Subject: stacking line for pallet boards

Hello,

We run a stacking service at sawmills and pallet yards, and build our own equipment. Our crews still stack pallet boards by hand. We want an automatic stacking line instead, and would build twelve a year.

The boards arrive loose in a heap, often wet, one length at a time: 600 to 1,200 mm long, 70 to 145 wide, 14 to 25 thick. We need 60 a minute. Each layer gets two of our 20 mm square sticks. Packs are 800 to 1,200 mm wide and up to 950 high. Rate the line for 1,500 kg in a full-size pack of 1,200 mm boards, about twice what ours weigh, and for smaller packs in proportion. A finished pack must move clear, so that the next can start. One person should run the line, and change the board length within a quarter of an hour.

Sites give us a flat concrete floor of 9 by 6 m, 2.5 m of headroom and no pits. Boards are also thrown in by hand, so the loading edge may be no higher than 1.3 m. There is a 400 V, 32 A socket, of which we may use 10.5 kW, and air at 6 bar. The site puts up the safety fence, and its gate switch must stop the line. Emergency stops follow EN ISO 13850. Everything travels on a trailer that carries 5.5 t, and is unloaded with a 2 t forklift.

Our workshop does steel fabrication and fitting. It has no machine that takes a whole frame, and there is no money for dies or casting patterns. Parts and labour should stay under 65,000 euros a line.

Please tell us what you would build.

Regards,
Workshop manager

The designer's answer:

## What the boards and packs ask

I take wet wood at 900 kg/m³. The largest board weighs 1.2 × 0.145 × 0.025 × 900 = 3.9 kg, and a full layer 1.2 × 1.2 × 0.025 × 900 = 32 kg. A 25 mm board and a stick add 45 mm, so 950 mm is about 21 layers, or 0.7 t. I size for the rated pack, which presses with 1,500 × 9.81 = 14.7 kN.

| Choice | Taken | Alternative, and why it loses |
|---|---|---|
| Singling | cleated drum | Suction gripper: one pick a second from a tangled heap, on rough boards that leak |
| Pack building | pack grows upward on flaps | Sinking table: 950 mm of pack, an 80 mm roller and the feet put the boards at 1.1 m, not 0.61. The loading edge rises to about 1.6 m |
| Outfeed | sideways | In line: a 2.9 m deck added to 7.8 m exceeds 9 m |
| Length setting | one hand crank | Motors on every screw: cost, and they must stay in step |

## One board out of a heap

The trough's floor slopes 35° and meets the drum just above its axis, where a cleat can hold a board. Twenty cleats stand 14 mm over the bands that carry the boards. That is above the middle of a 25 mm board, and no higher than one board of 14, so a second has nothing to rest on. At the bands the cleats are 2π × 670 / 20 = 210 mm apart, which takes a 145 mm board.

Two fingers reach 5 mm under the bands' face and lift the boards off, whatever their length. Chains carry them on at 0.43 m/s. Even with every cleat full, boards follow 186 mm apart, front to front, which is 41 mm more than the widest board.

Hooks stop the layer, two fences centre it, and four feeders tip two sticks onto it.

## Handing the pack over

A table rises between the chains, lifts the new layer under the pack and takes the pack's weight. The flaps then open, the table finishes its 240 mm stroke, and the flaps close under the new layer.

The flaps' lips rise 7 mm as they swing. If the pack is 15 mm above them, the new layer's boards touch them from below: 20 mm of stick less 5 mm of lip. I open them at 11 mm, which leaves 4 mm each way. The table's tilt and the spread in board and stick thickness come out of that; their sum must be worked out before release.

Each lip carries 7.4 kN. With all of it at the tip, 32 mm out, 1,200 mm of 5 mm plate sees 7,360 × 32 / (1,200 × 5² / 6) = 47 MPa. The load acts about 26 mm inside the hinge, so it turns the flap with 195 N m. The air cylinder gives at most 754 N × 73 mm = 55 N m. Welded stops therefore take the load, and the flaps stay shut without air.

The lowest boards alone carry the pack from its sticks to the lips. At 14 mm thick and the rated load, they see 7,360 × 100 / (1,200 × 14² / 6) = 19 MPa for every 100 mm between lip and stick. Their strength and sag aren't shown yet: the sticks must be placed near enough to the lips, or the flaps need further supports.

## A lift that is loaded off centre

Packs are built against fixed uprights, so an 800 mm pack stands 212 mm off the cylinder. In proportion it weighs 1,000 kg, and tilts the table with 2.1 kN m. Two 50 mm rods share this: 1.04 kN m / 12,270 mm³ = 85 MPa. Each rod's two bronze bushes are 78 mm apart and take 13 kN each, or 4.4 MPa.

The pump's 30 l/min lifts at 0.1 m/s. At the same 50 bar, twice the speed needs 60 l/min, 5 kW of oil power, and would bring the motors' ratings past 10.5 kW.

## One crank for every length

Four lead screws, each half right-hand and half left-hand, move the fences and flaps symmetrically. Three chains join them to one crank. The full range is 300 mm a side, or 75 turns.

The outfeed rollers follow the far flap beam. If they stayed where 1,200 mm boards need them, the first would be 690 mm from the middle. A 600 mm pack has its centre over the last table roller when its front is only at 535, and would tip into the gap.

## Drives: need against supply

| Axis | Need | Available |
|---|---|---|
| Drum | 1.1 kN m: a 300 kg heap pressing with its full weight at friction 0.5, and five boards | 510 N m × 60/15 = 2.0 kN m at 50 Hz; 2.0 / 1.6 = 1.25 kN m at 80 Hz |
| Feed chains | 0.1 kN friction | 110 N m / 55 mm = 2.0 kN at 50 Hz; 1.25 kN at 80 Hz |
| Layer chains | 0.2 kN, friction and acceleration | 68 N m / 55 mm = 1.2 kN |
| Fences | 0.13 kN | 1.18 kN |
| Stops | 14 N m | 65 N m |
| Stick feeders | Half the weight of 32 sticks of 0.43 kg, at friction 0.4: 32 × 0.43 / 2 × 9.81 × 0.4 × 0.16 = 4.3 N m | 10 N m, from two vanes |
| Lift | about 17 kN with table and friction | 25 kN at 50 bar |
| Pack post | sliding friction of its arm | 1.18 kN |
| Table rollers | 0.74 kN, at 5% rolling resistance | 4 × 18 N m / 40 mm = 1.8 kN |
| Deck rollers | 0.74 kN | 190 N m / 30 mm = 6.3 kN |

Only the layer chains get a servo, because they must set a layer down at the uprights without a blow. The inverters run the drum and the feed chains at 80 Hz, 1.6 times their speed at 50 Hz.

## Pieces for a fabrication shop

At twelve lines a year nothing repays a die. The pieces are cut, folded, turned and welded.

| Pieces | Material | Process and what it asks |
|---|---|---|
| Frames | S235, mostly 60 mm tube | sawn, jig-drilled, welded; slotted ties take up errors |
| Panels, flaps, cleats, brackets | S235 plate | laser-cut |
| Beams, covers, trough floor | S235 sheet | laser-cut and folded; bend radii suit the thickness |
| Drum | S235, 10 mm skins on 15 mm webs | rolled, welded; hubs bored in line afterwards |
| Drum and chain shafts | C45 | bright bar, ground, keyseats milled |
| Lift rods | C45 | ground, hard chromed |
| Guide bushes | phosphor bronze | turned and bored in one chucking |
| Chain strips | acetal | sawn H section; screwed at one end, free to grow |
| Fence facings, slide pads | acetal | milled from 20 mm sheet |
| Wing liners | acetal | sawn from 40 mm sheet, drilled and tapped |

Motors, cylinders, chains, bearings, rollers, hydraulic parts and switchgear are bought.

## Cables, hoses and stops

Cables leave the cabinet's foot and run under the line to the motors and junction boxes. One valve bank feeds the air hoses. Those to the rear feeders have slack loops, since their crossbar moves with the stick length.

Six stop buttons and the gate socket are in series on two channels. They open two contactors and vent the air; the lift's holding valve shuts.

## Building and servicing

The lift comes first: table, flap beams, then screws. The stacker follows, then the layer chains' rails and shafts, feeders, feed conveyor, the layer chains themselves, drum, deck and cabinet. The drum hangs between its panels before shims of 1 to 5 mm fill the gaps at its bearings, so the drum stand needs no machining after welding.

The near arch cover opens to the drum's chain and bearing, and a hatch reaches the far bearing. The board chains' tail shafts move 50 mm, more than the two links (38 mm) taken out of a worn chain.

## Check against the brief

| Target | Verdict |
|---|---|
| 60 boards a minute | Missed for layers of fewer than eight boards. Lifting, flaps, lowering and transfer take 7.8 s in sequence; five 145 mm boards in an 800 mm pack make 38 a minute. Otherwise to be tested: at 50 Hz the drum would offer 87 cleats a minute, but I estimate 42 to 70 boards, depending on friction, and pauses for centring, sticks and outfeed come off that. The drum and feed chains must run more than 60 / 42 = 1.4 times as fast, to make up for the pauses too. At 80 Hz they run 1.6 times as fast, which makes 42 × 1.6 = 67 boards before the pauses; a trial must show that the cleats still fill and that the pauses leave 60. Past 2.0 / 1.1 = 1.8 times the drum needs a stronger motor. Even a lift twice as fast up and down leaves 7.8 − 2.4 = 5.4 s a layer: would 38 a minute do for wide boards in narrow packs? |
| Board sizes | To be tested: the settings span 600 to 1,200 mm, but singling at 14 and 25 mm is unproven, and so is the landing of a skewed 600 mm board. Against a bare trough wing it would reach only 19 mm over the far feed chain. Each wing therefore has a 40 mm liner, clear of the drum and open at the far wing's photocell: 19 + 40 = 59 mm. The liners stand at most 1,152 mm apart, and come off for boards over 1,100 mm |
| Two sticks a layer | To be tested |
| Pack 800 to 1,200 wide, 950 high | Met: the raised pack ends at 1,785 mm, the uprights at 1,885; the flaps are 1,270 mm long, and the rear feeders' crossbar travels 410 mm for the 400 between the widths |
| 1,500 kg | To be tested: lift and lips have reserve, but the lowest boards' strength is open, and I estimate 6.4 kN on a table roller rated 6.5 as the pack leaves. That leaves almost nothing for uneven boards, so stronger rollers must be chosen |
| Pack moves clear | Met: a 1,200 mm pack at the backboard begins 3,804 − 1,200 = 2,604 mm from the line's middle, and the lift's frame ends at 860 |
| One person | To be tested: magazines of half the height would feed about nine layers before the line stops for sticks, one to two and a half minutes. Each therefore holds 32 sticks and feeds 32 − 3 = 29 layers before the line stops at the last three; a whole pack of 14 mm boards has 950 / 34 = 28. A trial must show how long one person takes to fill them, up to 1.55 m high, between packs; that stop comes off the rate |
| Length change in 15 minutes | To be tested: crank, trough wings, their liners and feeder clamps |
| 9 × 6 × 2.5 m, no pit | Met: 7.8 × 5.2 × 2.22 m, with the deck set for the longest boards |
| Loading edge 1.3 m | Met: 1.14 m |
| 400 V, 10.5 kW | To be tested: the motors' rated outputs total 8.7 kW; their losses and the controls come on top, though not all motors are fully loaded at once. The highest input at any moment must be worked out first; if it passes 10.5 kW, the controls must keep some drives from running together |
| Air at 6 bar | Met: cylinder forces are taken at 6 bar |
| Gate switch, EN ISO 13850 | Circuit provided; to be tested |
| 5.5 t; 2 t forklift | 5.0 t design mass; heaviest unit estimated at 1.2 t; both to be weighed |
| 65,000 euros | Not costed: parts and labour must be priced before release. Served by the hand crank, the single servo, the single lift cylinder and the common frame tube |

Three weak spots remain. Boards may reach the chains askew and must square up at the stops. The lips hold only 19 mm of each board end, so props with bars across all the lowest boards must carry the pack before anyone reaches under it. This need is missed so far: the props' seats on the frame have to be worked out, and as layers come in over the lift's rear rail, nothing may stand there while the line runs. The deck rollers leave 67 mm gaps, too narrow for ordinary forks, so packs need slings; a truck that can lift them in the 2,500 − 1,785 = 715 mm over a full pack must still be found.

The model that follows doesn't yet have the props. Please build nothing from it until they are drawn in.

design.py (build123d, millimetres) builds the pieces and their assembly, and ends with product, the parts list, where each made piece names the folder of its shop programs. Part 1 of 6:

FILE: design.py
"""Automatic stacking line for pallet boards.

A cleated drum lifts boards out of a trough, chains gather them into a layer, fences even it, four feeders lay two sticks on it,
a table pushes it up under the pack, flaps hold it there, and rollers carry the finished pack to the backboard.
X runs from the lift to the drum, Y along the boards from the line's middle, Z up from the floor.
"""
import functools
import math
from contextlib import contextmanager

from build123d import *


STEEL, SHAFT_STEEL, BRONZE, ACETAL = "mild steel S235", "steel C45", "phosphor bronze", "acetal (POM)"
BEIGE, CREAM, TEAL, DARK, BRIGHT = "#9c9a8e paint", "#bdb6a4 paint", "#2b8d9b paint", "#33383a paint", "bright steel"
X, Y, Z = Vector(1, 0, 0), Vector(0, 1, 0), Vector(0, 0, 1)
NEAR, FAR = SIDES = -1, 1
SIDE_NAME = {NEAR: "near", FAR: "far"}

# Frames. A hole of a thread's own diameter is tapped; CLEAR gives the hole that a screw passes.
TUBE, WALL, POST_WALL, CAP = 60, 8, 10, 6  # posts that are tapped M10 have the thicker wall
CLEAR = {4: 4.5, 5: 5.5, 6: 6.6, 8: 9, 10: 11, 12: 13.5, 16: 17.5}
VENT = 4.5  # lets the air out of a tube that is welded shut
SUNK_HEAD = {5: 11.2, 6: 13.44, 16: 33.6}  # ISO 10642
WASHER_T = {6: 1.6, 8: 1.6, 10: 2, 12: 2.5}  # ISO 7089
FOOT_Z, FOOT_PLATE = 69, 16
LEG_Z = FOOT_Z + FOOT_PLATE
LOW_Z, MID_Z = LEG_Z + TUBE / 2, 430  # middles of the bottom and the middle rails
LOW_TOP, MID_TOP = LOW_Z + TUBE / 2, MID_Z + TUBE / 2
TIE_SPAN, TIE_Y, TIE_T, TIE_BOLT = 610, 150, 8, 8  # bars that bolt unit to unit
EARTH_Y, DECK_EARTH_X, TABLE_EARTH_Z = -60, 600, 280  # studs for the earth straps from unit to unit
SENSOR = 18  # M18 x 1 barrel
SHAFT_PLAY = 0.04  # shafts are ground so much under the bores that slide on

# Roller chains to ISO 606: pitch, roller, width between the plates, width over all, plate height
CHAIN_08B, CHAIN_12B, CHAIN_16B = (12.7, 8.5, 7.8, 15, 11.8), (19.05, 12.1, 11.7, 20, 16), (25.4, 15.9, 17, 32, 21)
# Oval bearing units: bore, length, width, bolt spacing, hole, flange, housing height, height over the inner ring
UCFL204, UCFL205 = (20, 113, 60, 90, 12, 12, 25.5, 33), (25, 130, 68, 99, 16, 14, 27, 36)

# Board chains
CONVEY_Z, BOARD_TEETH, SHAFT_D = 610, 18, 25
SHAFT_Z = CONVEY_Z - CHAIN_12B[4] / 2 - CHAIN_12B[0] / 2 / math.sin(math.pi / BOARD_TEETH)
RAIL, RAIL_WALL = 30, 5
STRIP_T, STRIP_L, STRIP_W, STRIP_LIP, STRIP_GAP, STRIP_SCREWS = 8, 1280, 40, 4, 10, ((560, 0), (610, 0))  # the lips stay under the pin ends of ISO 606 12B-1
CHAIN_GROOVE = CHAIN_12B[3] + 1.5
RETURN_Z, SHOE_T, SHOE_SCREWS, SHOE_SCREW_Z = 2 * SHAFT_Z - CONVEY_Z, 20, 28, 455  # shoes under the returning strands
TAKE_UP = -10, 40  # travel of the tail shafts, more than the two links that a worn chain is shortened by
SLIDER_W, SLIDER_Z, SLIDER_BOLTS, JACK_L, JACK_OUT = 150, 470, (-15, 45), 70, 10
RAIL_TOP = CONVEY_Z - CHAIN_12B[4] - STRIP_T
RAIL_Z = RAIL_TOP - RAIL  # underside of the chain rails
LAYER_Y, LAYER_HEAD_X, LAYER_SPAN = 120, -110, 215 * CHAIN_12B[0]
LAYER_TAIL_X = LAYER_HEAD_X + LAYER_SPAN
LAYER_RAIL_X0, LAYER_RAIL_L, SADDLE_T = -35, 3870, 12
HEAD_PLATE_Y, TAIL_PLATE_Y, BEARING_PLATE = 172, 51, 12
GEAR_BOLTS = 130, 70  # tapped faces of the gearmotors, M8
HAND_OVER = 120  # feed chains and layer chains run side by side for so far
FEED_Y, FEED_HEAD_X, FEED_SPAN = 215, LAYER_TAIL_X - HAND_OVER, 80 * CHAIN_12B[0]
FEED_HALF, FEED_PLATE, FEED_Z0, FEED_Z1 = 300, 12, 420, 595
FEED_MID_X = FEED_HEAD_X + FEED_SPAN / 2

# Board length setting, drawn for boards of 800
BOARD_HALF, SET_RANGE, BOARD_T, STICK = 400, (-100, 200), 25, 20  # the thickest board, and the square spacer stick
SCREW_Z, SCREW_D, LEAD, SET_TEETH = 535, 20, 4, 16
COUPLING_D, COUPLING_L, COUPLING_SCREWS, SCREW_GAP = 36, 70, (-26, -12, 12, 26), 4  # joins the halves of each screw
NUT_D, NUT_BOLTS = 32, 48
LIFT_CHAIN_Y, LINK_CHAIN_Y, STACKER_CHAIN_Y = -915, -789, -826
CRANK_L, CRANK_ANGLE, CRANK_Y = 180, 56, -848

# Lift
LIFT_L, LIFT_HALF, LIFT_H = 1520, 860, 600
LIFT_XS = TUBE / 2, LIFT_L - TUBE / 2
FLOOR_BEAM_XS, FLOOR_BEAM_W, INNER_RAIL_Y = (620, 864, 1300), 120, 380
UPRIGHT_X, UPRIGHT_Y, UPRIGHT, UPRIGHT_H, TOP_TIE_Z, UPRIGHT_SLOT_Z = 95, 255, (50, 80, 6), 1885, 1840, 705
PACK_X = UPRIGHT_X + UPRIGHT[0] / 2  # the face that the pack is built against
TABLE_X, TABLE_L, COMB_T, COMB_Z0, COMB_BASE_Z, TABLE_TIE_Z = 732, 1186, 15, 168, 223, 480
TABLE_ROLLER_YS, TABLE_ROLLER_D, TABLE_ROLLER_Z, ROLLER_FLATS, KEEPER_SCREWS = (-235, -48, 48, 235), 80, 555, 18, 42
LIFT_STROKE, BED_T, PAD_Z, PAD_T, SPINE_Y, SPINE_H = 240, 20, 490, 20, 60, 150
BED_TOP = LOW_TOP + BED_T
GUIDE_X, GUIDE_D, GUIDE_BORE, GUIDE_L, COLUMN_D, COLUMN_TOP, SOCKET_L = 340, 50, 60, 455, 80, 432, 50
BUSH_L, BUSH_SEAT, WIPER_T = 60, 145, 7
NIPPLE_Z = COLUMN_TOP - (WIPER_T + BUSH_SEAT) / 2
COLUMN_FOOT, COLUMN_BOLTS, RAM_BOLTS = 12, (110, 70), (120, 120)
BEAM_Y, BEAM_OUT, BEAM_Z0, BEAM_Z1, BEAM_T, COVER_TOP, COVER_T = BOARD_HALF + 5, 527, 520, 700, 6, 740, 3
CHEEK_T, CHEEK_GAP, CARRIER_Y0, CARRIER_Y1, CARRIER_TOP, BEAM_END_T = 8, 62, 372, 530, 606, 10
BEAM_L = LIFT_L - TUBE - CHEEK_GAP - 2 * CHEEK_T
BEAM_BOLTS, LEDGE = ((468, 538), (423, 586)), (80, 20, 12)
TAB_L, TAB_T, TAB_FLARE = 290, 10, 4
COVER_BOLT_X, COVER_BOLT_ZS = 608, (580, 650)
# The flap stands upright under a lip that is thinner than a stick, so that a layer can take the pack off it before it opens; it does not lean
FLAP_Y, FLAP_Z, FLAP_H, FLAP_LIP, FLAP_T, FLAP_L, FLAP_SWING, FLAP_LEVER = 417, 712, 89, 32, 8, 1270, 25, 73
FLAP_TAIL_X, FLAP_STOP_Y, LIP_T = 330, 500, 5
LIP_CLEAR = 11  # an opening lip rises 7, and 15 over the lips the new layer would meet them
TAKE_OVER = FLAP_Z + FLAP_H + LIP_CLEAR - STICK - BOARD_T - TABLE_ROLLER_Z - TABLE_ROLLER_D / 2  # the stroke at which the flaps open
HINGE_L, HINGE_XS, KNUCKLE_D, KNUCKLE_PITCH = 288, (174, 486), 20, 96
PIVOT_CYLINDER, PIVOT_STROKE, PIVOT_SPARE, EYE_W, PIN_D, LUG_T = 217, 32, 0.8, 19, 12, 10  # pin to pin, run out but for the spare
PIN_THREAD, LEVER_NOTCH = 16, 60  # the thread of an ISO 7379 shoulder screw stands out of the flap's lever, and swings through the beam's notch
BOX_X0, BOX_X1, BOX_HALF, BOX_Z0, BOX_Z1, BOX_T, BOX_BEVEL = -320, -10, 320, 100, 625, 4, 25
BOX_STOP = -60, 395  # the stop button on the box's near side

# Stacker
STACKER_X0, STACKER_X1, STACKER_HALF, STACKER_H = 2070, 3717, 770, 750
STACKER_XS = STACKER_X0 + TUBE / 2, STACKER_X1 - TUBE / 2
STACKER_MID, STACKER_SPAN, TOP_Z = (STACKER_X0 + STACKER_X1) / 2, STACKER_X1 - STACKER_X0 - TUBE, STACKER_H - TUBE / 2
CROSSBAR_X, STRINGER_Y = 3070, 240
CROSSBAR_RANGE, CROSSBAR_BOLT_Y, CROSSBAR_LEDGE_T = (-80, 330), 682, 10  # the rear feeders are set to sticks of 800 to 1200, as long as the pack is wide
PANEL_ZS, GUARD_OUT, GUARD_Z0, GUARD_L, GUARD_SCREW_X, SHEET = (190, 360), 845, 475, 1700, 700, 3
FENCE_BEAM_Y, FENCE_Y, FENCE_Z, FENCE_STROKE, FENCE_ROD_X, FENCE_ROD_D = 455, 440, 540, 40, 450, 20
FENCE_T, FENCE_L, FENCE_TOP, FENCE_BOSS_L, FENCE_BUSH_D, CYLINDER_BOLTS = 6, STACKER_SPAN - 200, CONVEY_Z - 2, 60, 26, (46.5, 46.5)
FACING_T, FACING_SCREWS = 20, [(x, 30) for x in (-660, -500, -170, 170, 500, 660)]
FORK_GAP = TUBE + 8  # takes the welding tolerance of frame and fence beam
ROD_PLAY = 0.2  # guide rods run in pairs, in bushes that close a little when they are pressed in
STOP_X, STOP_PAD, PILLOW_H, PILLOW_BOLTS, STOP_HOOK_Y, STOP_LEVER, STOP_SWING = 2290, 20, 36.5, 105, 170, 88, 20
LAYER_X = 2150  # the stops hold the layer's front edge here, under the ends of the sticks
STOP_Z = MID_TOP + STOP_PAD + PILLOW_H
FEEDER_Y, FEEDER_Z, SECTOR_R, HOOD_R, HOOD_L, FEEDER_T, SECTOR_X = 365, 760, 160, 175, 250, 6, 111
MAGAZINE_LEAN, MAGAZINE_WALL, MAGAZINE_H, MAGAZINE_W, MAGAZINE_T, MAGAZINE_SCREWS = 12, 46, 790, 90, 4, (20, 100)  # 32 sticks: a whole pack's, and the three at which the line stops
HOSE_HOLE = 75, 45
MAGAZINE_HOLES, STICK_SENSOR_UP = (220, 320), 210
SLEEVE_Y, SLEEVE_L, SLEEVE_T, SMALL_SLEEVE_Y, BOSS_T, SENSOR_SPOT = 430, 116, 6, 180, 12, (88, -98)
POST_W, POST_TOP, BRACE_Z, BRACE_FOOT_Z, ARM, ARM_Z, ARM_X0, ARM_X1 = 80, 1750, 1500, 790, 40, 1845, 1090, 3090
HEAD_BOLTS, BLOCK_XS, BLOCK_BOLT_Z, POST_CYLINDER_X, POST_CYLINDER_Z, POST_STROKE = ((-20, 1740), (115, 1740)), (-35, 120), 33, 160, 1905, 100
PACK_POST, PACK_POST_Z0, PACK_POST_Z1, ARM_PLAY = 80, 890, 2215, 0.6
COLLAR_L, COLLAR_LEVER_XS, COLLAR_LUG_T, POST_PLUG_Z = 120, (-10, 40), 12, 1690
STACKER_STOP_Y, STACKER_STOP_Z = 730, 705  # a stop button on each rear leg, where the magazines are filled
BEARER_XS, TRAY_T, TANK, TANK_Y, PUMP_Y = (2260, 2840, 3420), 4, (1100, 450, 220), -395, 150
COOLER_X, COOLER_Y, COOLER, COOLER_FEET, COOLER_FOOT_T = 3300, 105, (420, 60, 210), (380, 120), 6  # air-blast cooler in the oil's return
COOLER_FANS, COOLER_FAN_T, COOLER_PORT_ZS, COOLER_PORT_L = 180, 55, (60, 170), 15

DRUM_X, DRUM_Z, DRUM_R, DRUM_HALF, SKIN_T, BAND_T, BAND_W, BAND_Y = 6260, 730, 645, 330, 10, 25, 30, 220
CLEATS, CLEAT_H, CLEAT_T, WEB_Y, WEB_T, DRUM_SHAFT, HUB_D, HUB_L = 20, 14, 8, 210, 15, 60, 120, 80
PANEL_Y, PANEL_T, PANEL_R, DRUM_BEARING_BOLTS, SHIM_T = 340, 15, 660, (143, 143), 3
SEAM_Z, ARCH_T, ARCH_POST_X, ARCH_SCREW_ZS = 880, 5, 330, (930, 1200)
SIGHT, SIGHT_SCREWS = (390, -65), 152
FINGER_Y, FINGER_T, FINGER_SLOT, FINGER_R = 180, 8, 24, (656, 665)  # the stripper fingers reach in under the bands' face
EXIT_ANGLE, KNEE_Z, EXIT_SLOPE, TOE_Z = 138, 690, 32, CONVEY_Z - 12  # boards leave the drum at that angle, and no slope is flatter than 32 down to the chains
DRUM_TEETH, PINION_TEETH, DRUM_LINKS, DRUM_CHAIN_Y = 60, 15, 78, -310
WORM_CENTRES, WORM_HALF, WORM_SUMP, WORM_DEEP, WORM_FLANGE = 110, 125, 165, 155, 160  # worm gearbox of frame 110, from its output's axis
WORM_SPIGOT, WORM_CIRCLE, WORM_TAPS, WORM_TAP_L = 130, 165, 8, 18  # its face, tapped M10
ADAPTER_T, ADAPTER_EDGE, ADAPTER_ROWS = 12, 27, ((200, -190), (290, 100))  # spacing and height of each pair of bolts
STANDOFFS, STANDOFF_R, STANDOFF_D, WHEEL_BORE, WHEEL_T = 5, 180, 50, 270, CHAIN_16B[2] - 0.6
DRUM_FEET_XS, DRUM_TIES = (5640, 6416, 7010), ((5545, 400), (6940, 330))
HORN_BOLTS, RIB_BOLTS = ((5555, 640), (5555, 800)), ((6885, 600), (6885, 250), (7030, 230))
HATCH_Z, HATCH_D = 1110, 340
TROUGH_X, TROUGH_Z, TROUGH_SLOPE, TROUGH_L, TROUGH_HALF, TROUGH_T, WING_Y = 6860, 765, 35, 650, 780, 8, 620
TROUGH_NOTCH, TONGUE_START, TONGUE_W = 102, 67, 14
BACK_Z0, BACK_Z1, RIB_T, WING_TOP = 260, 860, 8, 1150
WING_TRAVEL, WING_FOOT, WING_BOLTS = 240, (56, 380, 10), (200, 480)

# Outfeed deck
DECK_X0, DECK_X1, DECK_Y0, DECK_BAY, DECK_BAYS, DECK_H = 80, 1620, 960, 705, 4, 720
DECK_MID, DECK_SPAN, DECK_L = (DECK_X0 + DECK_X1) / 2, DECK_X1 - DECK_X0 - TUBE, DECK_BAYS * DECK_BAY
DECK_END = DECK_Y0 + DECK_L + TUBE / 2
TRACK_H, TRACK_Y0 = 40, 750
ROLLER_D, ROLLER_Z, ROLLER_Y0, ROLLERS, DRIVEN_ROLLERS, ROLLER_PITCH, ROLLER_L, ROLLER_TEETH = 60, 805, 490, 27, 24, 10 * CHAIN_08B[0], 1404, 16
ROLLER_ROWS = 667, 688  # sprocket rows from the roller's middle
BED_Y0, BED_Y1, BED_Z0, BED_Z1, BED_RAIL_T, BED_FLANGES = 465, 3825, 725, 828, 5, (45, 20)
BED_TIE, BED_TIE_Z, LINK_T, TAIL_Y = (60, 30), 735, 15, 3595  # the bed's tail runs under the backboard
NOSE_Y, NOSE_Z = BEAM_OUT + COVER_T + LINK_T, BED_TIE_Z + BED_TIE[1]  # its nose reaches over the far beam
TRACK_ROLLER_D, TRACK_ROLLER_W, TRACK_BLOCK_T, TRACK_ROLLER_GAPS = 50, 25, 15, (3, 9, 15, 20, 23)
DECK_MOTOR_DROP, DECK_MOTOR_X, DECK_MOTOR_T, DECK_MOTOR_TRAVEL = 20 * CHAIN_08B[0], DECK_MID + ROLLER_ROWS[0] - 48, 10, 16
BACKBOARD_Z0, BACKBOARD_Z1, BACKBOARD_T, BACKBOARD_OUT, BACKBOARD_BOLT_ZS = 845, 2195, 6, 12, (420, 620)

# Cabinet
CABINET_X, CABINET_Y, CABINET_W, CABINET_D, CABINET_H, CABINET_T, CABINET_FLOOR = 6340, -850, 480, 320, 1345, 3, 65
SCREEN_Z, SCREEN_CUT, SOCKET_ZS, DOOR_HINGE_ZS, LOCK_X, LOCK_Z = 1200, (168, 128), (115, 195), (250, 1150), -130, 715


# ---------------------------------------------------------------- Stock shapes and features

PIECES, MAKERS = {}, {}


def piece_name(make):
    return make.__name__.removeprefix("make_").replace("_", " ").capitalize()


def listed(**entry):
    """Enters a piece in the parts list."""
    def enter(make):
        make = functools.cache(make)
        PIECES[piece_name(make)], MAKERS[piece_name(make)] = entry, make
        if "bought" not in entry:
            entry["folder"] = make.__name__.removeprefix("make_")
        return make
    return enter


def made(finish, material=STEEL, **more):
    return listed(material=material, finish=finish, **more)


def bought(name, finish, grams, material="steel", threads=(), **more):
    return listed(bought=name, finish=finish, grams=grams, material=material, **({"threads": list(threads)} if threads else {}), **more)


def thread(d, start, end, male=False, pitch=None):
    coarse = {4: 0.7, 5: 0.8, 6: 1, 8: 1.25, 10: 1.5, 12: 1.75, 16: 2}
    return {"male": male, "d": d, "pitch": pitch or coarse[d], "from": list(start), "to": list(end)}


def at(x=0, y=0, z=0, up=Z, along=None):
    """A place: a piece's z points up, its x along."""
    return Location(Plane((x, y, z), x_dir=along or (Y if abs(up.X) > 0.9 else X), z_dir=up))


def polar(r, degrees, x=0, y=0):
    return x + r * math.cos(math.radians(degrees)), y + r * math.sin(math.radians(degrees))


def grid(spacing, x=0, y=0):
    return [(x + i * spacing[0] / 2, y + j * spacing[1] / 2) for i in SIDES for j in SIDES]


def pair(spacing):
    return [(s * spacing / 2, 0) for s in SIDES]


def rect(w, h, r=0, x=0, y=0):
    return [(x + i * w / 2, y + j * h / 2, r) for i, j in ((-1, -1), (1, -1), (1, 1), (-1, 1))]


def figure(corners):
    """A face through corners (x, y) or (x, y, radius); ("arc", x, y) between two corners is a point on an arc."""
    with BuildSketch() as sketch:
        with BuildLine():
            for k, corner in enumerate(corners):
                after = corners[(k + 1) % len(corners)]
                if after[0] == "arc":
                    ThreePointArc(corner[:2], after[1:], corners[(k + 2) % len(corners)][:2])
                elif corner[0] != "arc":
                    Line(corner[:2], after[:2])
        make_face()
        for corner in corners:
            if corner[0] != "arc" and corner[2:] and corner[2]:
                fillet(sketch.vertices().sort_by_distance((*corner[:2], 0))[0], corner[2])
    return sketch.sketch


def peg(d, length, start=(0, 0, 0), way=Z):
    """A cylinder from start along way: a boss to add, or a hole to take away."""
    return Solid.make_cylinder(d / 2, length, Plane(Vector(start), z_dir=way))


def block(x0, x1, y0, y1, z0, z1):
    return Solid.make_box(abs(x1 - x0), abs(y1 - y0), abs(z1 - z0), Plane((min(x0, x1), min(y0, y1), min(z0, z1))))


def prism(corners, z0, z1, plane=Plane.XY):
    return Solid.extrude(plane.offset(z0) * figure(corners).face(), plane.z_dir * (z1 - z0))


def hexagon(flats):
    return [polar(flats / math.sqrt(3), 60 * k) for k in range(6)]


def countersink(d, start, way):
    """The seat of an ISO 10642 head."""
    return Solid.make_cone(SUNK_HEAD[d] / 2, CLEAR[d] / 2, (SUNK_HEAD[d] - CLEAR[d]) / 2, Plane(Vector(start), z_dir=way))


def plate(corners, t, holes=(), windows=(), less=()):
    """A flat piece, centred on z = 0, with round holes (x, y, d), shaped windows, and further machined features."""
    with BuildPart() as piece:
        with BuildSketch(Plane.XY.offset(-t / 2)):
            if isinstance(corners, list):
                add(figure(corners))
            else:
                Circle(corners / 2)
            for x, y, d in holes:
                with Locations((x, y)):
                    Circle(d / 2, mode=Mode.SUBTRACT)
            for window in windows:
                add(figure(window), mode=Mode.SUBTRACT)
        extrude(amount=t)
        if less:
            add(list(less), mode=Mode.SUBTRACT)
    return piece.part


def tube(length, w=TUBE, h=TUBE, wall=WALL, holes=(), vent=True, less=()):
    """Hollow section along x, centred: w along y, h along z. Holes (x, side, d) go through the wall on that side."""
    with BuildPart() as piece:
        with BuildSketch(Plane.YZ):
            RectangleRounded(w, h, wall + 2)
            RectangleRounded(w - 2 * wall, h - 2 * wall, 2, mode=Mode.SUBTRACT)
        extrude(amount=length / 2, both=True)
        for x, side, d in [*holes, *[(length / 4, -Z, VENT)] * vent]:
            add(peg(d, wall + 1, X * x + side * (w / 2 if side.Y else h / 2), -side), mode=Mode.SUBTRACT)
        if less:
            add(list(less), mode=Mode.SUBTRACT)
    return piece.part


def folded(face, t, length, holes=(), less=()):
    """Sheet folded along x, centred. face: the corners (y, z) of one face; the metal lies on its left. Holes: (point on a face, way in, d)."""
    r = t if t < 6 else 1.5 * t if t < 12 else 2 * t
    points = [Vector(*p) for p in face]
    ways = [(b - a).normalized() for a, b in zip(points, points[1:])]
    this, other = [], []
    for k, p in enumerate(points):
        before, after = ways[max(k - 1, 0)], ways[min(k, len(ways) - 1)]
        q, turn = p + Z.cross(before + after) * (t / (1 + before.dot(after))), before.cross(after).Z
        bent = 0 < k < len(ways)
        this.append((p.X, p.Y, bent * (r + t * (turn > 0))))
        other.append((q.X, q.Y, bent * (r + t * (turn < 0))))
    with BuildPart() as piece:
        with BuildSketch(Plane.YZ):
            add(figure(this + other[::-1]))
        extrude(amount=length / 2, both=True)
        for point, way, d in holes:
            add(peg(d, t, point, way), mode=Mode.SUBTRACT)
        if less:
            add(list(less), mode=Mode.SUBTRACT)
    return piece.part


def rolled(radius, t, width, degrees=360):
    """Sheet rolled about z to an outer radius, starting at +x; a whole ring has a gap for its welded seam."""
    with BuildPart() as piece:
        with BuildSketch(Plane.XZ):
            with Locations((radius - t / 2, 0)):
                Rectangle(t, width)
        revolve(axis=Axis.Z, revolution_arc=min(degrees, 359.9))
    return piece.part


def turned(profile, less=(), more=()):
    """A round piece about z, from its half section (radius, z)."""
    with BuildPart() as piece:
        with BuildSketch(Plane.XZ):
            add(figure(profile))
        revolve(axis=Axis.Z)
        if more:
            add(list(more))
        if less:
            add(list(less), mode=Mode.SUBTRACT)
    return piece.part


def rod(d, z0, z1, bore=0, c=1, less=()):
    """A rod or sleeve with lead-in chamfers."""
    r, b = d / 2, bore / 2
    inside = [(b + c / 2, z1), (b, z1 - c / 2), (b, z0 + c / 2), (b + c / 2, z0)] if bore else [(0, z1), (0, z0)]
    return turned([(r - c, z0), (r, z0 + c), (r, z1 - c), (r - c, z1), *inside], less)


def unit(solids, less=(), more=()):
    """The outside of a bought part."""
    with BuildPart() as piece:
        add(list(solids))
        if less:
            add(list(less), mode=Mode.SUBTRACT)
        if more:
            add(list(more))
    return piece.part


def slot(length, width, x=0, y=0):
    a, r = (length - width) / 2, width / 2
    return [(x - a, y - r), (x + a, y - r), ("arc", x + a + r, y), (x + a, y + r), (x - a, y + r), ("arc", x - a - r, y)]


KEYS = {25: (8, 7, 4, 28), 45: (14, 9, 5.5, 45), 60: (18, 11, 7, 56)}  # DIN 6885 A by shaft: width, height, depth of the seat, length


def keyseat(d, z):
    width, height, depth, length = KEYS[d]
    return prism(slot(length, width, z), d / 2 - depth, d / 2 + 1, Plane((0, 0, 0), x_dir=Z, z_dir=Y))


def keyway(d, z0, z1):
    width, height, depth, length = KEYS[d]
    return block(-width / 2, width / 2, 0, d / 2 - depth + height + 0.3, z0, z1)


def key(d):
    width, height, depth, length = KEYS[d]
    return unit([prism(slot(length, width), d / 2 - depth, d / 2 - depth + height, Plane((0, 0, 0), x_dir=Z, z_dir=Y))])


def shaft(d, z0, z1, keys=()):
    return rod(d - SHAFT_PLAY, z0, z1, less=[keyseat(d, z) for z in keys])


# ---------------------------------------------------------------- Bought parts

def fastener(standard, d, length):
    """A standard screw, its shank along -z; a nut or washer stands on z = 0."""
    flats, high = {5: (8, 3.5), 6: (10, 4), 8: (13, 5.3), 10: (16, 6.4), 12: (18, 7.5), 16: (24, 10)}.get(d, (7, 2.8))
    socket = {4: 3, 5: 4, 6: 5, 8: 6, 10: 8, 12: 10, 16: 14}[d]
    if standard in ("ISO4032", "ISO4035"):
        return unit([prism(hexagon(flats), 0, d / 2 if standard == "ISO4035" else {4: 3.2, 6: 5.2, 8: 6.8, 12: 10.8, 16: 14.8}[d])], [peg(d, 20)])
    if standard == "ISO7089":
        return unit([peg(2 * d, WASHER_T[d])], [peg({6: 6.4, 8: 8.4, 10: 10.5, 12: 13}[d], WASHER_T[d])])
    shank = peg(d, length, way=-Z)
    if standard == "ISO4017":
        return unit([shank, prism(hexagon(flats), 0, high)])
    if standard == "ISO4762":
        return unit([shank, peg({4: 7, 5: 8.5}.get(d, flats), d)], [prism(hexagon(socket), 0.45 * d, d)])
    if standard == "ISO10642":
        return unit([shank, Solid.make_cone(SUNK_HEAD[d] / 2, d / 2, (SUNK_HEAD[d] - d) / 2, Plane((0, 0, 0), z_dir=-Z))], [prism(hexagon(0.6 * d), -0.4 * d, 0)])
    return unit([shank], [prism(hexagon(d / 2), -0.6 * d, 0)])


@bought("levelling foot M16 x 100, steel base 80, 1500 kg", "zinc steel", 420, threads=[thread(16, (0, 0, 35), (0, 0, 135), True)])
def make_levelling_foot():
    return turned([(0, 0), (40, 0), (40, 5), (16, 17), (8, 20), (8, 135), (0, 135)], more=[prism(hexagon(24), 26, 35)])


def oval_housing(size):
    bore, length, width, spacing, hole, flange, high, top = size
    with BuildPart() as housing:
        with BuildSketch():
            ear, r = (length - spacing) / 2, width / 2
            a = math.degrees(math.acos((r - ear) / (spacing / 2)))
            (ex, ey), (rx, ry) = polar(ear, a, spacing / 2), polar(r, a)
            add(figure([(ex, -ey), ("arc", length / 2, 0), (ex, ey), (rx, ry), ("arc", 0, r), (-rx, ry), (-ex, ey), ("arc", -length / 2, 0), (-ex, -ey), (-rx, -ry), ("arc", 0, -r), (rx, -ry)]))
            with GridLocations(spacing, 1, 2, 1):
                Circle(hole / 2, mode=Mode.SUBTRACT)
        extrude(amount=flange)
        add(Solid.make_cone(r - 2, r - 4, high - flange, Plane.XY.offset(flange)))
        add(peg(6, r + 5, (0, 0, flange + 6), Y))  # grease nipple
        add(peg(bore + 8.1, high), mode=Mode.SUBTRACT)
    return housing.part


RING_20, RING_25 = ((size[0], 2, size[-1], 4, 6) for size in (UCFL204, UCFL205))  # bore, its two ends, wall, grub screw
PILLOW_RING, DRUM_RING = (SHAFT_D, -14, 21, 4, 6), (DRUM_SHAFT, 4, 69, 8, 10)


def inner_ring(bore, z0, z1, wall, screw):
    """A grub screw in its long end, at +x, locks it to the shaft."""
    return unit([peg(bore + 2 * wall, z1 - z0, (0, 0, z0))], [peg(bore, z1 - z0, (0, 0, z0)), peg(screw, bore, (0, 0, z1 - screw / 2 - 1), X)])


def ring_thread(bore, z0, z1, wall, screw):
    return [thread(screw, (bore / 2, 0, z1 - screw / 2 - 1), (bore / 2 + wall, 0, z1 - screw / 2 - 1))]


OVAL_20, OVAL_25 = (f"oval flanged ball bearing unit UCFL20{n}, shaft {d}, with grub screws" for n, d in ((4, 20), (5, 25)))
PILLOW, SQUARE_60 = "pillow block ball bearing unit UCP205, shaft 25, with grub screws", "flanged ball bearing unit UCF212, shaft 60, with grub screws"


@bought(OVAL_20, DARK, 390, "cast iron")
def make_screw_bearing_housing():
    return oval_housing(UCFL204)


@bought(OVAL_20, BRIGHT, 70, threads=ring_thread(*RING_20))
def make_screw_bearing_ring():
    return inner_ring(*RING_20)


@bought(OVAL_25, DARK, 520, "cast iron")
def make_shaft_bearing_housing():
    return oval_housing(UCFL205)


@bought(OVAL_25, BRIGHT, 100, threads=ring_thread(*RING_25))
def make_shaft_bearing_ring():
    return inner_ring(*RING_25)


@bought(PILLOW, DARK, 700, "cast iron")
def make_pillow_block_housing():
    return unit([block(-70, 70, -PILLOW_H, 15 - PILLOW_H, -19, 19), peg(70, 26, (0, 0, -13)), block(-35, 35, -PILLOW_H, 0, -12, 12)],
                [peg(33.1, 40, (0, 0, -20)), *(peg(13, 20, (s * PILLOW_BOLTS / 2, -PILLOW_H, 0), Y) for s in SIDES)])


@bought(PILLOW, BRIGHT, 100, threads=ring_thread(*PILLOW_RING))
def make_pillow_block_ring():
    return inner_ring(*PILLOW_RING)


@bought(SQUARE_60, DARK, 3500, "cast iron")
def make_drum_bearing_housing():
    return unit([prism(rect(175, 175, 16), 0, 20), peg(135, 48)], [peg(76.1, 48), *(peg(19, 20, (x, y, 0)) for x, y in grid(DRUM_BEARING_BOLTS))])


@bought(SQUARE_60, BRIGHT, 750, threads=ring_thread(*DRUM_RING))
def make_drum_bearing_ring():
    return inner_ring(*DRUM_RING)


@bought("countersunk socket screw ISO10642 M16x55, thread lock", "blackened steel", 95, threads=[thread(16, (0, 0, -8.8), (0, 0, -55), True)])
def make_drum_bearing_screw():
    return fastener("ISO10642", 16, 55)


def pitch_radius(chain, teeth):
    return chain[0] / 2 / math.sin(math.pi / teeth)


def teeth_of(chain, teeth, z=0):
    """A toothed rim, with a gap at +y."""
    pitch, roller, inside = chain[:3]
    r, seat, corners = pitch_radius(chain, teeth), roller / 2 + 0.1, []
    gap = [(r + 0.22 * pitch, -0.43 * pitch), polar(seat, -115, r), (r - seat, 0), polar(seat, 115, r), (r + 0.22 * pitch, 0.43 * pitch)]
    for k in range(teeth):
        points = [Vector(*p).rotate(Axis.Z, 90 + 360 * k / teeth) for p in gap]
        corners += [("arc", p.X, p.Y) if i == 2 else (p.X, p.Y) for i, p in enumerate(points)]
    return prism(corners, z - inside / 2 + 0.3, z + inside / 2 - 0.3)


def sprocket(chain, teeth, bore, hub, length, screw):
    """The hub points along +z; its set screw stands over the key, at +y."""
    z0 = 0.3 - chain[2] / 2
    return unit([teeth_of(chain, teeth), peg(hub, length - z0, (0, 0, z0))],
                [peg(bore, length - z0, (0, 0, z0)), peg(screw, hub / 2, (0, 0, length - screw - 1), Y), *([keyway(bore, z0, length)] if bore in KEYS else [])])


def hub_thread(bore, hub, length, screw):
    return [thread(screw, (0, bore / 2, length - screw - 1), (0, hub / 2, length - screw - 1))]


SET_HUB, BOARD_HUB, PINION_HUB, DRIVE_HUB = (20, 40, 18, 6), (25, 56, 28, 8), (45, 80, 42, 10), (25, 43, 22, 6)  # bore, hub, length, set screw
STANDOFF_SPOTS = [polar(STANDOFF_R, 360 * k / STANDOFFS - 90) for k in range(STANDOFFS)]


@bought("sprocket 08B-1, 16 teeth, bore 20", "blackened steel", 230, threads=hub_thread(*SET_HUB))
def make_setting_sprocket():
    return sprocket(CHAIN_08B, SET_TEETH, *SET_HUB)


@bought("sprocket 12B-1, 18 teeth, bore 25, keyway 8", "steel", 1050, threads=hub_thread(*BOARD_HUB))
def make_board_sprocket():
    return sprocket(CHAIN_12B, BOARD_TEETH, *BOARD_HUB)


@bought("sprocket 16B-1, 15 teeth, bore 45, keyway 14", "steel", 2100, threads=hub_thread(*PINION_HUB))
def make_drum_pinion():
    return sprocket(CHAIN_16B, PINION_TEETH, *PINION_HUB)


@bought("plate wheel 16B-1, 60 teeth, bored 270, drilled 5 x 17.5 on a circle of 360", "steel", 16000)
def make_drum_sprocket():
    return unit([teeth_of(CHAIN_16B, DRUM_TEETH)], [peg(d, WHEEL_T, (x, y, -WHEEL_T / 2)) for x, y, d in [(0, 0, WHEEL_BORE), *((*spot, CLEAR[16]) for spot in STANDOFF_SPOTS)]])


@bought("sprocket 08B-1, 16 teeth, bore 25, keyway 8", "steel", 210, threads=hub_thread(*DRIVE_HUB))
def make_deck_sprocket():
    return sprocket(CHAIN_08B, ROLLER_TEETH, *DRIVE_HUB)


def chain_loop(chain, span, teeth, teeth_2=None):
    """A closed chain round wheels at the origin and at x = span; its plates are drawn as two bands."""
    pitch, roller, inside, width, high = chain
    teeth_2 = teeth_2 or teeth
    r1, r2 = pitch_radius(chain, teeth), pitch_radius(chain, teeth_2)
    a = math.degrees(math.asin((r1 - r2) / span))
    run, wrap = span * math.cos(math.radians(a)) / pitch, teeth_2 * (0.5 - a / 180)
    run, pins = round(run) if teeth == teeth_2 else run, []
    tangents = [Vector(*polar(r, way * (90 - a), x)) for way, r, x in ((1, r1, 0), (1, r2, span), (-1, r2, span), (-1, r1, 0))]
    for s in range(round(2 * run + wrap + teeth * (0.5 + a / 180))):
        if s < run:
            pins.append(tangents[0] + (tangents[1] - tangents[0]) * (s / run))
        elif s < run + wrap:
            pins.append(Vector(*polar(r2, 90 - a - (s - run) * 360 / teeth_2, span)))
        elif s < 2 * run + wrap:
            pins.append(tangents[2] + (tangents[3] - tangents[2]) * ((s - run - wrap) / run))
        else:
            pins.append(Vector(*polar(r1, a - 90 - (s - 2 * run - wrap) * 360 / teeth)))

    def edge(out):
        return [polar(r1 + out, 90 - a), ("arc", -r1 - out, 0), polar(r1 + out, a - 90), polar(r2 + out, a - 90, span), ("arc", span + r2 + out, 0), polar(r2 + out, 90 - a, span)]
    bands = [prism(edge(high / 2), s * inside / 2, s * width / 2) - prism(edge(-high / 2), s * inside / 2, s * width / 2) for s in SIDES]
    return unit([*bands, *(peg(roller, inside, p - Z * (inside / 2)) for p in pins)])


def drum_chain_layout():
    """Distance from the drum's axis to the pinion's, and how far each wheel is turned to take the rollers."""
    r1, r2, span = pitch_radius(CHAIN_16B, PINION_TEETH), pitch_radius(CHAIN_16B, DRUM_TEETH), 500
    for _ in range(20):
        a = math.asin((r1 - r2) / span)
        run = (DRUM_LINKS - PINION_TEETH * (0.5 + a / math.pi) - DRUM_TEETH * (0.5 - a / math.pi)) / 2
        span = run * CHAIN_16B[0] / math.cos(a)
    return span, -math.degrees(a), -math.degrees(a) + run % 1 * 360 / DRUM_TEETH


DRUM_SPAN, PINION_TURN, DRUM_TURN = drum_chain_layout()


@bought("roller chain 08B-1, 246 pitches", "blackened steel", 2200)
def make_lift_setting_chain():
    return chain_loop(CHAIN_08B, LIFT_L - TUBE, SET_TEETH)


@bought("roller chain 08B-1, 112 pitches", "blackened steel", 1000)
def make_link_chain():
    return chain_loop(CHAIN_08B, STACKER_XS[0] - LIFT_XS[1], SET_TEETH)


@bought("roller chain 08B-1, 266 pitches", "blackened steel", 2400)
def make_stacker_setting_chain():
    return chain_loop(CHAIN_08B, STACKER_SPAN, SET_TEETH)


@bought("straight-sided roller chain 12B-1, 448 pitches", "blackened steel", 11000)
def make_layer_chain():
    return chain_loop(CHAIN_12B, LAYER_SPAN, BOARD_TEETH)


@bought("straight-sided roller chain 12B-1, 178 pitches", "blackened steel", 4400)
def make_feed_chain():
    return chain_loop(CHAIN_12B, FEED_SPAN, BOARD_TEETH)


@bought("roller chain 16B-1, 78 pitches", "blackened steel", 5360)
def make_drum_chain():
    return chain_loop(CHAIN_16B, DRUM_SPAN, PINION_TEETH, DRUM_TEETH)


@bought("roller chain 08B-1, 36 pitches", "blackened steel", 300)
def make_roller_chain():
    return chain_loop(CHAIN_08B, ROLLER_PITCH, ROLLER_TEETH)


@bought("roller chain 08B-1, 56 pitches", "blackened steel", 480)
def make_deck_drive_chain():
    return chain_loop(CHAIN_08B, DECK_MOTOR_DROP, ROLLER_TEETH)


@bought("parallel key DIN6885 A 8 x 7 x 28", "steel", 12)
def make_shaft_key():
    return key(SHAFT_D)


@bought("parallel key DIN6885 A 18 x 11 x 56", "steel", 80)
def make_drum_key():
    return key(DRUM_SHAFT)


RIGHT_SCREW, LEFT_SCREW = (f"lead screw set Tr20 x 4, {hand} hand, with bronze nut" for hand in ("right", "left"))


@bought(RIGHT_SCREW, "blackened steel", 2000)
def make_lift_lead_screw():
    return rod(SCREW_D, LIFT_CHAIN_Y - 7, -SCREW_GAP / 2)


@bought(LEFT_SCREW, "blackened steel", 1700)
def make_lift_far_lead_screw():
    return rod(SCREW_D, SCREW_GAP / 2, LIFT_HALF - TUBE - 2)


@bought(RIGHT_SCREW, "blackened steel", 1900)
def make_stacker_lead_screw():
    return rod(SCREW_D, CRANK_Y - 30, -SCREW_GAP / 2)


@bought(LEFT_SCREW, "blackened steel", 1500)
def make_stacker_far_lead_screw():
    return rod(SCREW_D, SCREW_GAP / 2, STACKER_HALF - TUBE - 2)


@bought("rigid sleeve coupling, bore 20, 36 x 70, for four set screws M8", "blackened steel", 380, threads=[thread(8, (0, SCREW_D / 2, z), (0, COUPLING_D / 2, z)) for z in COUPLING_SCREWS])
def make_screw_coupling():
    return rod(COUPLING_D, -COUPLING_L / 2, COUPLING_L / 2, SCREW_D + 0.05, less=[peg(8, COUPLING_D, (0, 0, z), Y) for z in COUPLING_SCREWS])


def lead_nut():
    return unit([peg(NUT_D, 34, way=-Z), prism(slot(NUT_BOLTS + 16, 38), 0, 10)], [peg(SCREW_D + 0.1, 44, (0, 0, -34)), *(peg(CLEAR[6], 10, (s * NUT_BOLTS / 2, 0, 0)) for s in SIDES)])


@bought(LEFT_SCREW, "bronze", 260, "bronze")
def make_left_lead_nut():
    return lead_nut()


@bought(RIGHT_SCREW, "bronze", 260, "bronze")
def make_right_lead_nut():
    return lead_nut()


def induction_motor(d, length, start, way, box_way):
    """Flange, finned frame, fan cowl and terminal box, from start along way."""
    plane = Plane(Vector(start), x_dir=box_way, z_dir=way)
    fins = [polar(r, 15 * k + turn) for k in range(24) for r, turn in ((0.43 * d, -3), (d / 2, -1.5), (d / 2, 1.5), (0.43 * d, 3))]
    return [peg(0.95 * d, 12, start, way), peg(0.7 * d, length, start, way), prism(fins, 30, 0.68 * length, plane), peg(d, 0.32 * length, plane.origin + way * (0.68 * length), way),
            prism(rect(55, 90, 6, 0.35 * d + 27), 45, 135, plane)]


def gear_case(high, deep, bore, hollow=False):
    """A reducer's case on z = 0, tapped for its plate, its output along z."""
    holes = [peg(bore + 0.2, deep), *[peg(56.2, 30.2, (0, 0, 34.9))] * hollow, *(peg(8, 20, (x, y, 0)) for x, y in grid(GEAR_BOLTS))]
    return prism(rect(160, high, 14), 0, deep), holes


GEAR_THREADS = [thread(8, (x, y, 0), (x, y, 20)) for x, y in grid(GEAR_BOLTS)]
FEED_DRIVE = "worm gear motor 0.75 kW 400 V, 30:1, 47 rpm, 110 N m, hollow shaft 25"
LAYER_DRIVE = "servo gear motor 1.5 kW 400 V, absolute encoder, right-angle planetary gearbox 10:1, 200 rpm, 68 N m, hollow shaft 25"
DRUM_DRIVE = "worm gear motor 1.5 kW 400 V with 20 N m brake and encoder, frame 110, 80:1, 17.5 rpm, 510 N m, shaft 45"
DECK_DRIVE = "helical gear motor 1.5 kW 400 V, 20:1, 70 rpm, 190 N m, shaft 25"


def hollow_output(deep):
    return unit([peg(40, deep - 1, (0, 0, 1)), peg(56, 30, (0, 0, 35))], [peg(SHAFT_D, deep), keyway(SHAFT_D, 0, deep)])


@bought(FEED_DRIVE, "#6f7f88 paint", 13000, "aluminium", GEAR_THREADS)
def make_feed_gearmotor():
    case, holes = gear_case(104, 100, 40, True)
    return unit([case, peg(70, 190, (-80, 50, 85), X), block(-80, 80, 0, 70, 20, 100), *induction_motor(156, 240, (110, 50, 85), X, Z)], holes)


@bought(FEED_DRIVE, BRIGHT, 850)
def make_feed_gearmotor_output():
    return hollow_output(100)


@bought(LAYER_DRIVE, "#2a2c2e paint", 17000, "aluminium", GEAR_THREADS)
def make_layer_servo():
    case, holes = gear_case(120, 120, 40, True)
    down = Plane((0, 60, 68), x_dir=X, z_dir=Y)
    return unit([case, peg(100, 70, down.origin, Y), prism(rect(130, 130, 16), 70, 260, down), peg(95, 300, down.origin, Y),
                 *(peg(d, 95, (0, y, 68), -X) for d, y in ((32, 280), (24, 340)))], holes)  # power and encoder sockets


@bought(LAYER_DRIVE, BRIGHT, 950)
def make_layer_servo_output():
    return hollow_output(120)


WORM_BOLTS = [polar(WORM_CIRCLE / 2, 360 * k / WORM_TAPS) for k in range(WORM_TAPS)]
ADAPTER_BOLTS = [(s * spacing / 2, y) for spacing, y in ADAPTER_ROWS for s in SIDES]


@bought(DRUM_DRIVE, "#b9b8b0 paint", 44000, "cast iron", [thread(10, (x, y, 0), (x, y, WORM_TAP_L)) for x, y in WORM_BOLTS])
def make_drum_gearmotor():
    flange = WORM_FLANGE, -WORM_CENTRES, WORM_DEEP / 2
    case = prism([(-WORM_HALF, -WORM_SUMP, 14), (WORM_HALF, -WORM_SUMP, 14), (WORM_HALF, WORM_HALF, 60), (-WORM_HALF, WORM_HALF, 60)], 0, WORM_DEEP)
    bosses = [peg(WORM_SPIGOT, 3, way=-Z), peg(150, WORM_DEEP + 8), peg(90, WORM_FLANGE + WORM_HALF + 10, flange, -X)]
    holes = [peg(45.2, WORM_DEEP + 3, (0, 0, -3)), *(peg(10, WORM_TAP_L, (x, y, 0)) for x, y in WORM_BOLTS)]
    return unit([case, *bosses, *induction_motor(170, 300, flange, X, -Y)], holes)


@bought(DRUM_DRIVE, BRIGHT, 3300)
def make_drum_gearmotor_output():
    tip = -PANEL_Y - PANEL_T - ADAPTER_T - DRUM_CHAIN_Y - 10
    return unit([peg(45, WORM_DEEP - 2 - tip, (0, 0, tip)), Pos(0, 0, tip + 28) * key(45).solid()])


@bought(DECK_DRIVE, "#6f7f88 paint", 29000, "cast iron", GEAR_THREADS)
def make_deck_gearmotor():
    case, holes = gear_case(150, 140, SHAFT_D)
    return unit([case, *induction_motor(175, 290, (0, 0, 140), Z, -Y)], holes)


@bought(DECK_DRIVE, BRIGHT, 700)
def make_deck_gearmotor_output():
    return unit([peg(SHAFT_D, 192, (0, 0, -57)), Pos(0, 0, -38) * key(SHAFT_D).solid()])


DRUM_MOTOR = "drum motor 80 x 1180, 0.12 kW 400 V, 53 rpm, 18 N m, 6.5 kN"


@bought(DRUM_MOTOR, BRIGHT, 9000)
def make_table_roller_stator():
    end = TABLE_L / 2 + COMB_T
    return unit([peg(25, 2 * end, (-end, 0, 0), X), peg(68, 330, (200, 0, 0), X)],
                [block(s * TABLE_L / 2, s * end, -15, 15, u * ROLLER_FLATS / 2, u * 15) for s in SIDES for u in SIDES])


@bought(DRUM_MOTOR, "zinc steel", 9500)
def make_table_roller_shell():
    half = TABLE_L / 2 - 3
    return unit([peg(TABLE_ROLLER_D, 2 * half, (-half, 0, 0), X)], [peg(25.1, 2 * half, (-half, 0, 0), X), peg(72, 2 * half - 60, (30 - half, 0, 0), X)])


DECK_ROLLER = "conveyor roller 60 x 5 on sealed ball bearings 6204, twin sprocket 08B 16 teeth, axle 20 tapped M10, 8 kN"


@bought(DECK_ROLLER, BRIGHT, 3450, threads=[thread(10, (0, 0, s * ROLLER_L / 2), (0, 0, s * (ROLLER_L / 2 - 22))) for s in SIDES])
def make_deck_roller_axle():
    return unit([peg(20, ROLLER_L, (0, 0, -ROLLER_L / 2))], [peg(10, 22, (0, 0, s * ROLLER_L / 2), -Z * s) for s in SIDES])


@bought(DECK_ROLLER, "#c4c2b8 paint", 10200)
def make_deck_roller():
    z0, z1, z2, r = 3 - ROLLER_L / 2, ROLLER_ROWS[0] - 12, ROLLER_L / 2 - 3, ROLLER_D / 2
    return turned([(r, z0), (r, z1), (25, z1), (25, z2), (0, z2), (0, z0)], [peg(20.1, ROLLER_L, (0, 0, -ROLLER_L / 2))], [teeth_of(CHAIN_08B, ROLLER_TEETH, z) for z in ROLLER_ROWS])


TRACK_ROLLER = "track roller 50 x 25 on sealed needles, stud M16 with a hexagon socket, 12 kN"


@bought(TRACK_ROLLER, "blackened steel", 110, threads=[thread(16, (0, 0, 0), (0, 0, 1 - TRACK_BLOCK_T), True)])
def make_track_roller_stud():
    w = TRACK_ROLLER_W
    return turned([(0, 1 - TRACK_BLOCK_T), (8, 1 - TRACK_BLOCK_T), (8, 0), (15, 0), (15, 0.9), (11, 0.9), (11, w + 1.1), (15, w + 1.1), (15, w + 3), (0, w + 3)], [prism(hexagon(8), w - 3, w + 3)])


@bought(TRACK_ROLLER, BRIGHT, 290)
def make_track_roller():
    return rod(TRACK_ROLLER_D, 1, TRACK_ROLLER_W + 1, 22.1)


@bought("rod wiper 50 x 60 x 7 in a steel case", "black rubber", 15, "rubber NBR")
def make_guide_wiper():
    r, b = GUIDE_BORE / 2, (GUIDE_D - ROD_PLAY) / 2
    return turned([(r, -WIPER_T), (r, 0), (b + 2, 0), (b + 0.02, 3), (b + 0.02, 1), (b + 1, -WIPER_T)])


@bought("grease nipple DIN 71412 A M6", "zinc steel", 3, threads=[thread(6, (0, 0, 0), (0, 0, -5.5), True)])
def make_grease_nipple():
    return unit([peg(6, 5.5, way=-Z), prism(hexagon(7), 0, 3), peg(6.5, 10)])


RAM = "hydraulic cylinder 80/45 x 240, 160 bar, flanged, with load-holding valve and position sensor"
RAM_TOP, RAM_BOTTOM = 440 - BED_TOP, 50 - BED_TOP


@bought(RAM, DARK, 14000)
def make_lift_cylinder():
    return unit([peg(95, RAM_TOP - RAM_BOTTOM, (0, 0, RAM_BOTTOM)), prism(rect(150, 150, 12), 0, 20), block(30, 90, -25, 25, 60, 130)],
                [peg(80, LIFT_STROKE + 60, (0, 0, RAM_BOTTOM + 30)), peg(45.1, RAM_TOP), *(peg(CLEAR[12], 20, (x, y, 0)) for x, y in grid(RAM_BOLTS))])


@bought(RAM, "chrome", 6500, threads=[thread(16, (0, 0, PAD_Z - BED_TOP), (0, 0, PAD_Z - BED_TOP - 30))])
def make_lift_cylinder_rod():
    z0, z1 = RAM_BOTTOM + 30, PAD_Z - BED_TOP
    return unit([peg(79.9, 60, (0, 0, z0)), peg(45, z1 - z0, (0, 0, z0))], [peg(16, 30, (0, 0, z1), -Z)])


PIVOT = "round air cylinder 40 x 32 with eyes at both ends and two reed switches, 754 N at 6 bar"


@bought(PIVOT, "stainless steel", 480, "aluminium")
def make_pivot_cylinder():
    return unit([peg(26, EYE_W, (-EYE_W / 2, 0, 0), X), block(-EYE_W / 2, EYE_W / 2, -11, 11, 0, 22), peg(45, 125, (0, 0, 22))],
                [peg(PIN_D + 0.06, EYE_W, (-EYE_W / 2, 0, 0), X), peg(40, PIVOT_STROKE + 31, (0, 0, 50)), peg(16.1, 60, (0, 0, 100))])


@bought(PIVOT, "chrome", 260)
def make_pivot_cylinder_rod():
    eye = (-EYE_W / 2, 0, PIVOT_CYLINDER)
    return unit([peg(39.9, 31, (0, 0, 50 + PIVOT_STROKE - PIVOT_SPARE)), peg(16, PIVOT_CYLINDER - 100, (0, 0, 92)), peg(26, EYE_W, eye, X)], [peg(PIN_D + 0.06, EYE_W, eye, X)])


@bought("shoulder screw ISO7379 12 x 20, M10, thread lock", "blackened steel", 40, threads=[thread(10, (0, 0, 0), (0, 0, -PIN_THREAD), True)])
def make_shoulder_screw():
    return unit([peg(10, PIN_THREAD, way=-Z), peg(PIN_D, EYE_W + 1), peg(18, 9, (0, 0, EYE_W + 1))], [prism(hexagon(6), EYE_W + 5, EYE_W + 10)])

def square_cylinder(length, stroke, rod_d=16, bosses=()):
    """A 50 mm cylinder below z = 0, tapped at both ends."""
    taps = [peg(8, 16, (x, y, z), way) for x, y in grid(CYLINDER_BOLTS) for z, way in ((0, -Z), (-length, Z))]
    return unit([prism(rect(65, 65, 7), -length, 0), *bosses],
                [peg(50, stroke + 15, (0, 0, -stroke - 33)), peg(rod_d + 0.1, 60, (0, 0, -20)), *taps, *(block(s * 30, s * 33, -3, 3, -length, 0) for s in SIDES)])


def square_cylinder_rod(stroke, tip, rod_d=16, less=(), more=()):
    return unit([peg(49.9, 15, (0, 0, -stroke - 33)), peg(rod_d, stroke + 33 + tip, (0, 0, -stroke - 33))], less, more)


def cylinder_threads(length):
    return [thread(8, (x, y, z), (x, y, z + way * 16)) for x, y in grid(CYLINDER_BOLTS) for z, way in ((0, -1), (-length, 1))]


FENCE_CYLINDER, FENCE_TIP = "compact air cylinder ISO 21287 50 x 40 with two reed switches, 1178 N at 6 bar", FENCE_BEAM_Y + BEAM_T - FENCE_Y - FENCE_T
POST_CYLINDER, POST_CYLINDER_L, POST_TIP = "air cylinder ISO 15552 50 x 100 with two reed switches, 1178 N at 6 bar", 206, 37
POST_ROD_D, POST_STUD_L, CYLINDER_BOSS = 20, 32, 40  # ISO 15552, bore 50: rod end M16 x 1.5, a boss on each cap


@bought(FENCE_CYLINDER, "anodised aluminium", 600, "aluminium", cylinder_threads(90))
def make_fence_cylinder():
    return square_cylinder(90, FENCE_STROKE)


@bought(FENCE_CYLINDER, "chrome", 190, threads=[thread(10, (0, 0, FENCE_TIP), (0, 0, FENCE_TIP - 20))])
def make_fence_cylinder_rod():
    return square_cylinder_rod(FENCE_STROKE, FENCE_TIP, less=[peg(10, 20, (0, 0, FENCE_TIP), -Z)])


@bought(POST_CYLINDER, "anodised aluminium", 1250, "aluminium", cylinder_threads(POST_CYLINDER_L))
def make_post_cylinder():
    return square_cylinder(POST_CYLINDER_L, POST_STROKE, POST_ROD_D, [peg(CYLINDER_BOSS, POST_CYLINDER_L + 33, (0, 0, -POST_CYLINDER_L - 4))])


@bought(POST_CYLINDER, "chrome", 550, threads=[thread(16, (0, 0, POST_TIP), (0, 0, POST_TIP + POST_STUD_L), True, 1.5)])
def make_post_cylinder_rod():
    return square_cylinder_rod(POST_STROKE, POST_TIP, POST_ROD_D, more=[peg(16, POST_STUD_L, (0, 0, POST_TIP))])


VANE, VANE_L, VANE_BOLTS, VANE_SHAFT = "double-vane rotary air actuator 64, 90 degrees, 10 N m at 6 bar, with two reed switches", 100, 44, 12


@bought(VANE, "anodised aluminium", 800, "aluminium", [thread(6, (s * VANE_BOLTS / 2, 0, 0), (s * VANE_BOLTS / 2, 0, 14)) for s in SIDES])
def make_feeder_actuator():
    return unit([peg(64, VANE_L)], [peg(VANE_SHAFT + 0.1, VANE_L, (0, 0, 20)), *(peg(6, 14, (s * VANE_BOLTS / 2, 0, 0)) for s in SIDES)])


@bought(VANE, BRIGHT, 95)
def make_feeder_actuator_shaft():
    return unit([peg(VANE_SHAFT, VANE_L + 12, (0, 0, 20))], [block(-6, 6, -7, -5, VANE_L + 3, VANE_L + 40)])


@bought("rubber grommet for a hole of 24 in plate of 6", "black rubber", 4, "rubber")
def make_hose_grommet():
    z = FEEDER_T / 2
    return turned([(6, -z - 2), (14, -z - 2), (14, -z), (12, -z), (12, z), (14, z), (14, z + 2), (6, z + 2)])


@bought("snap-in hole plug 20", "black plastic", 3, "LDPE")
def make_hole_plug():
    return turned([(0, 0), (8.7, 0), (8.7, -WALL - 3), (9.5, -WALL - 3), (10.5, -WALL - 0.1), (9.9, -WALL - 0.1), (9.9, 0), (13, 0), (12, 2), (0, 2)])


FLAP_HINGE = "heavy continuous weld-on hinge 288 long, knuckles 20, pin 12"
KNUCKLES = [KNUCKLE_PITCH * (k + 0.5) - HINGE_L / 2 for k in range(HINGE_L // KNUCKLE_PITCH)]


@bought(FLAP_HINGE, TEAL, 850)
def make_flap_hinge_base():
    low = BEAM_Z1 - FLAP_Z
    return unit([peg(PIN_D, HINGE_L, (-HINGE_L / 2, 0, 0), X), block(-HINGE_L / 2, HINGE_L / 2, 12, 40, low, low + 4),
                 *(part for x in KNUCKLES for part in (peg(KNUCKLE_D, 66, (x - 33, 0, 0), X), block(x - 33, x + 33, 0, 14, low, low + 4)))])


@bought(FLAP_HINGE, TEAL, 450)
def make_flap_hinge_leaf():
    n = FLAP_T / 2
    spans = [(max(x - 14.5, -HINGE_L / 2), min(x + 14.5, HINGE_L / 2)) for x in [k - KNUCKLE_PITCH / 2 for k in KNUCKLES] + [HINGE_L / 2]]
    return unit([block(-HINGE_L / 2, HINGE_L / 2, n, n + 4, 12, 45), *(part for a, b in spans for part in (peg(KNUCKLE_D, b - a, (a, 0, 0), X), block(a, b, n, n + 4, 0, 14)))],
                [peg(PIN_D + 0.1, HINGE_L, (-HINGE_L / 2, 0, 0), X)])


@bought("clamping lever M10 x 25", "black plastic", 110, threads=[thread(10, (0, 0, 0), (0, 0, 25), True)])
def make_clamping_lever():
    return unit([peg(10, 25), peg(20, 28, (0, 0, 25)), prism(slot(85, 13, 35), 42, 52)])


@bought("revolving handle 24 x 100, stud M10", "black plastic", 130, threads=[thread(10, (0, 0, 0), (0, 0, -10), True)])
def make_crank_handle():
    return turned([(0, -10), (5, -10), (5, 0), (9, 0), (9, 14), (12, 40), (12, 96), (8, 100), (0, 100)])


def boxed(w, h, deep, spacing, d, ear=6, more=()):
    """A housing on z = 0 with two mounting ears along x."""
    return unit([prism(rect(w, h, 4), 0, deep), prism(rect(spacing + 3 * d, min(h - 10, 30)), 0, ear), *more], [peg(CLEAR[d], ear, (s * spacing / 2, 0, 0)) for s in SIDES])


STOP_STATION, STOP_SCREWS = "emergency stop button in a box, 2 NC, 24 V, screwed through its corners", ((-26, -26), (26, 26))


@bought(STOP_STATION, "black plastic", 70, "ABS")
def make_stop_button_base():
    return unit([prism(rect(68, 68, 5), 0, 24)], [peg(CLEAR[4], 24, (x, y, 0)) for x, y in STOP_SCREWS])


@bought(STOP_STATION, "#e8b030 plastic", 60, "ABS")
def make_stop_button_lid():
    return unit([prism(rect(68, 68, 5), 24, 50)], [peg(8, 26, (x, y, 24)) for x, y in STOP_SCREWS])


@bought(STOP_STATION, "#c0282e plastic", 40, "ABS")
def make_stop_button_head():
    return turned([(0, 50), (14, 50), (14, 66), (20, 68), (20, 76), (12, 80), (0, 80)])


@bought("diffuse photocell M18 with lock nut, range set by a screw, 24 V PNP, M12 plug", "nickel", 60, "brass", [thread(SENSOR, (0, 0, 0), (0, 0, -8), True, 1)])
def make_photocell():
    return unit([peg(SENSOR, 50, (0, 0, -8)), prism(hexagon(24), 0, 4), peg(12, 54)])


EARTH_LUG = 8, 6  # where the cable leaves: from the stud's axis, and over its foot
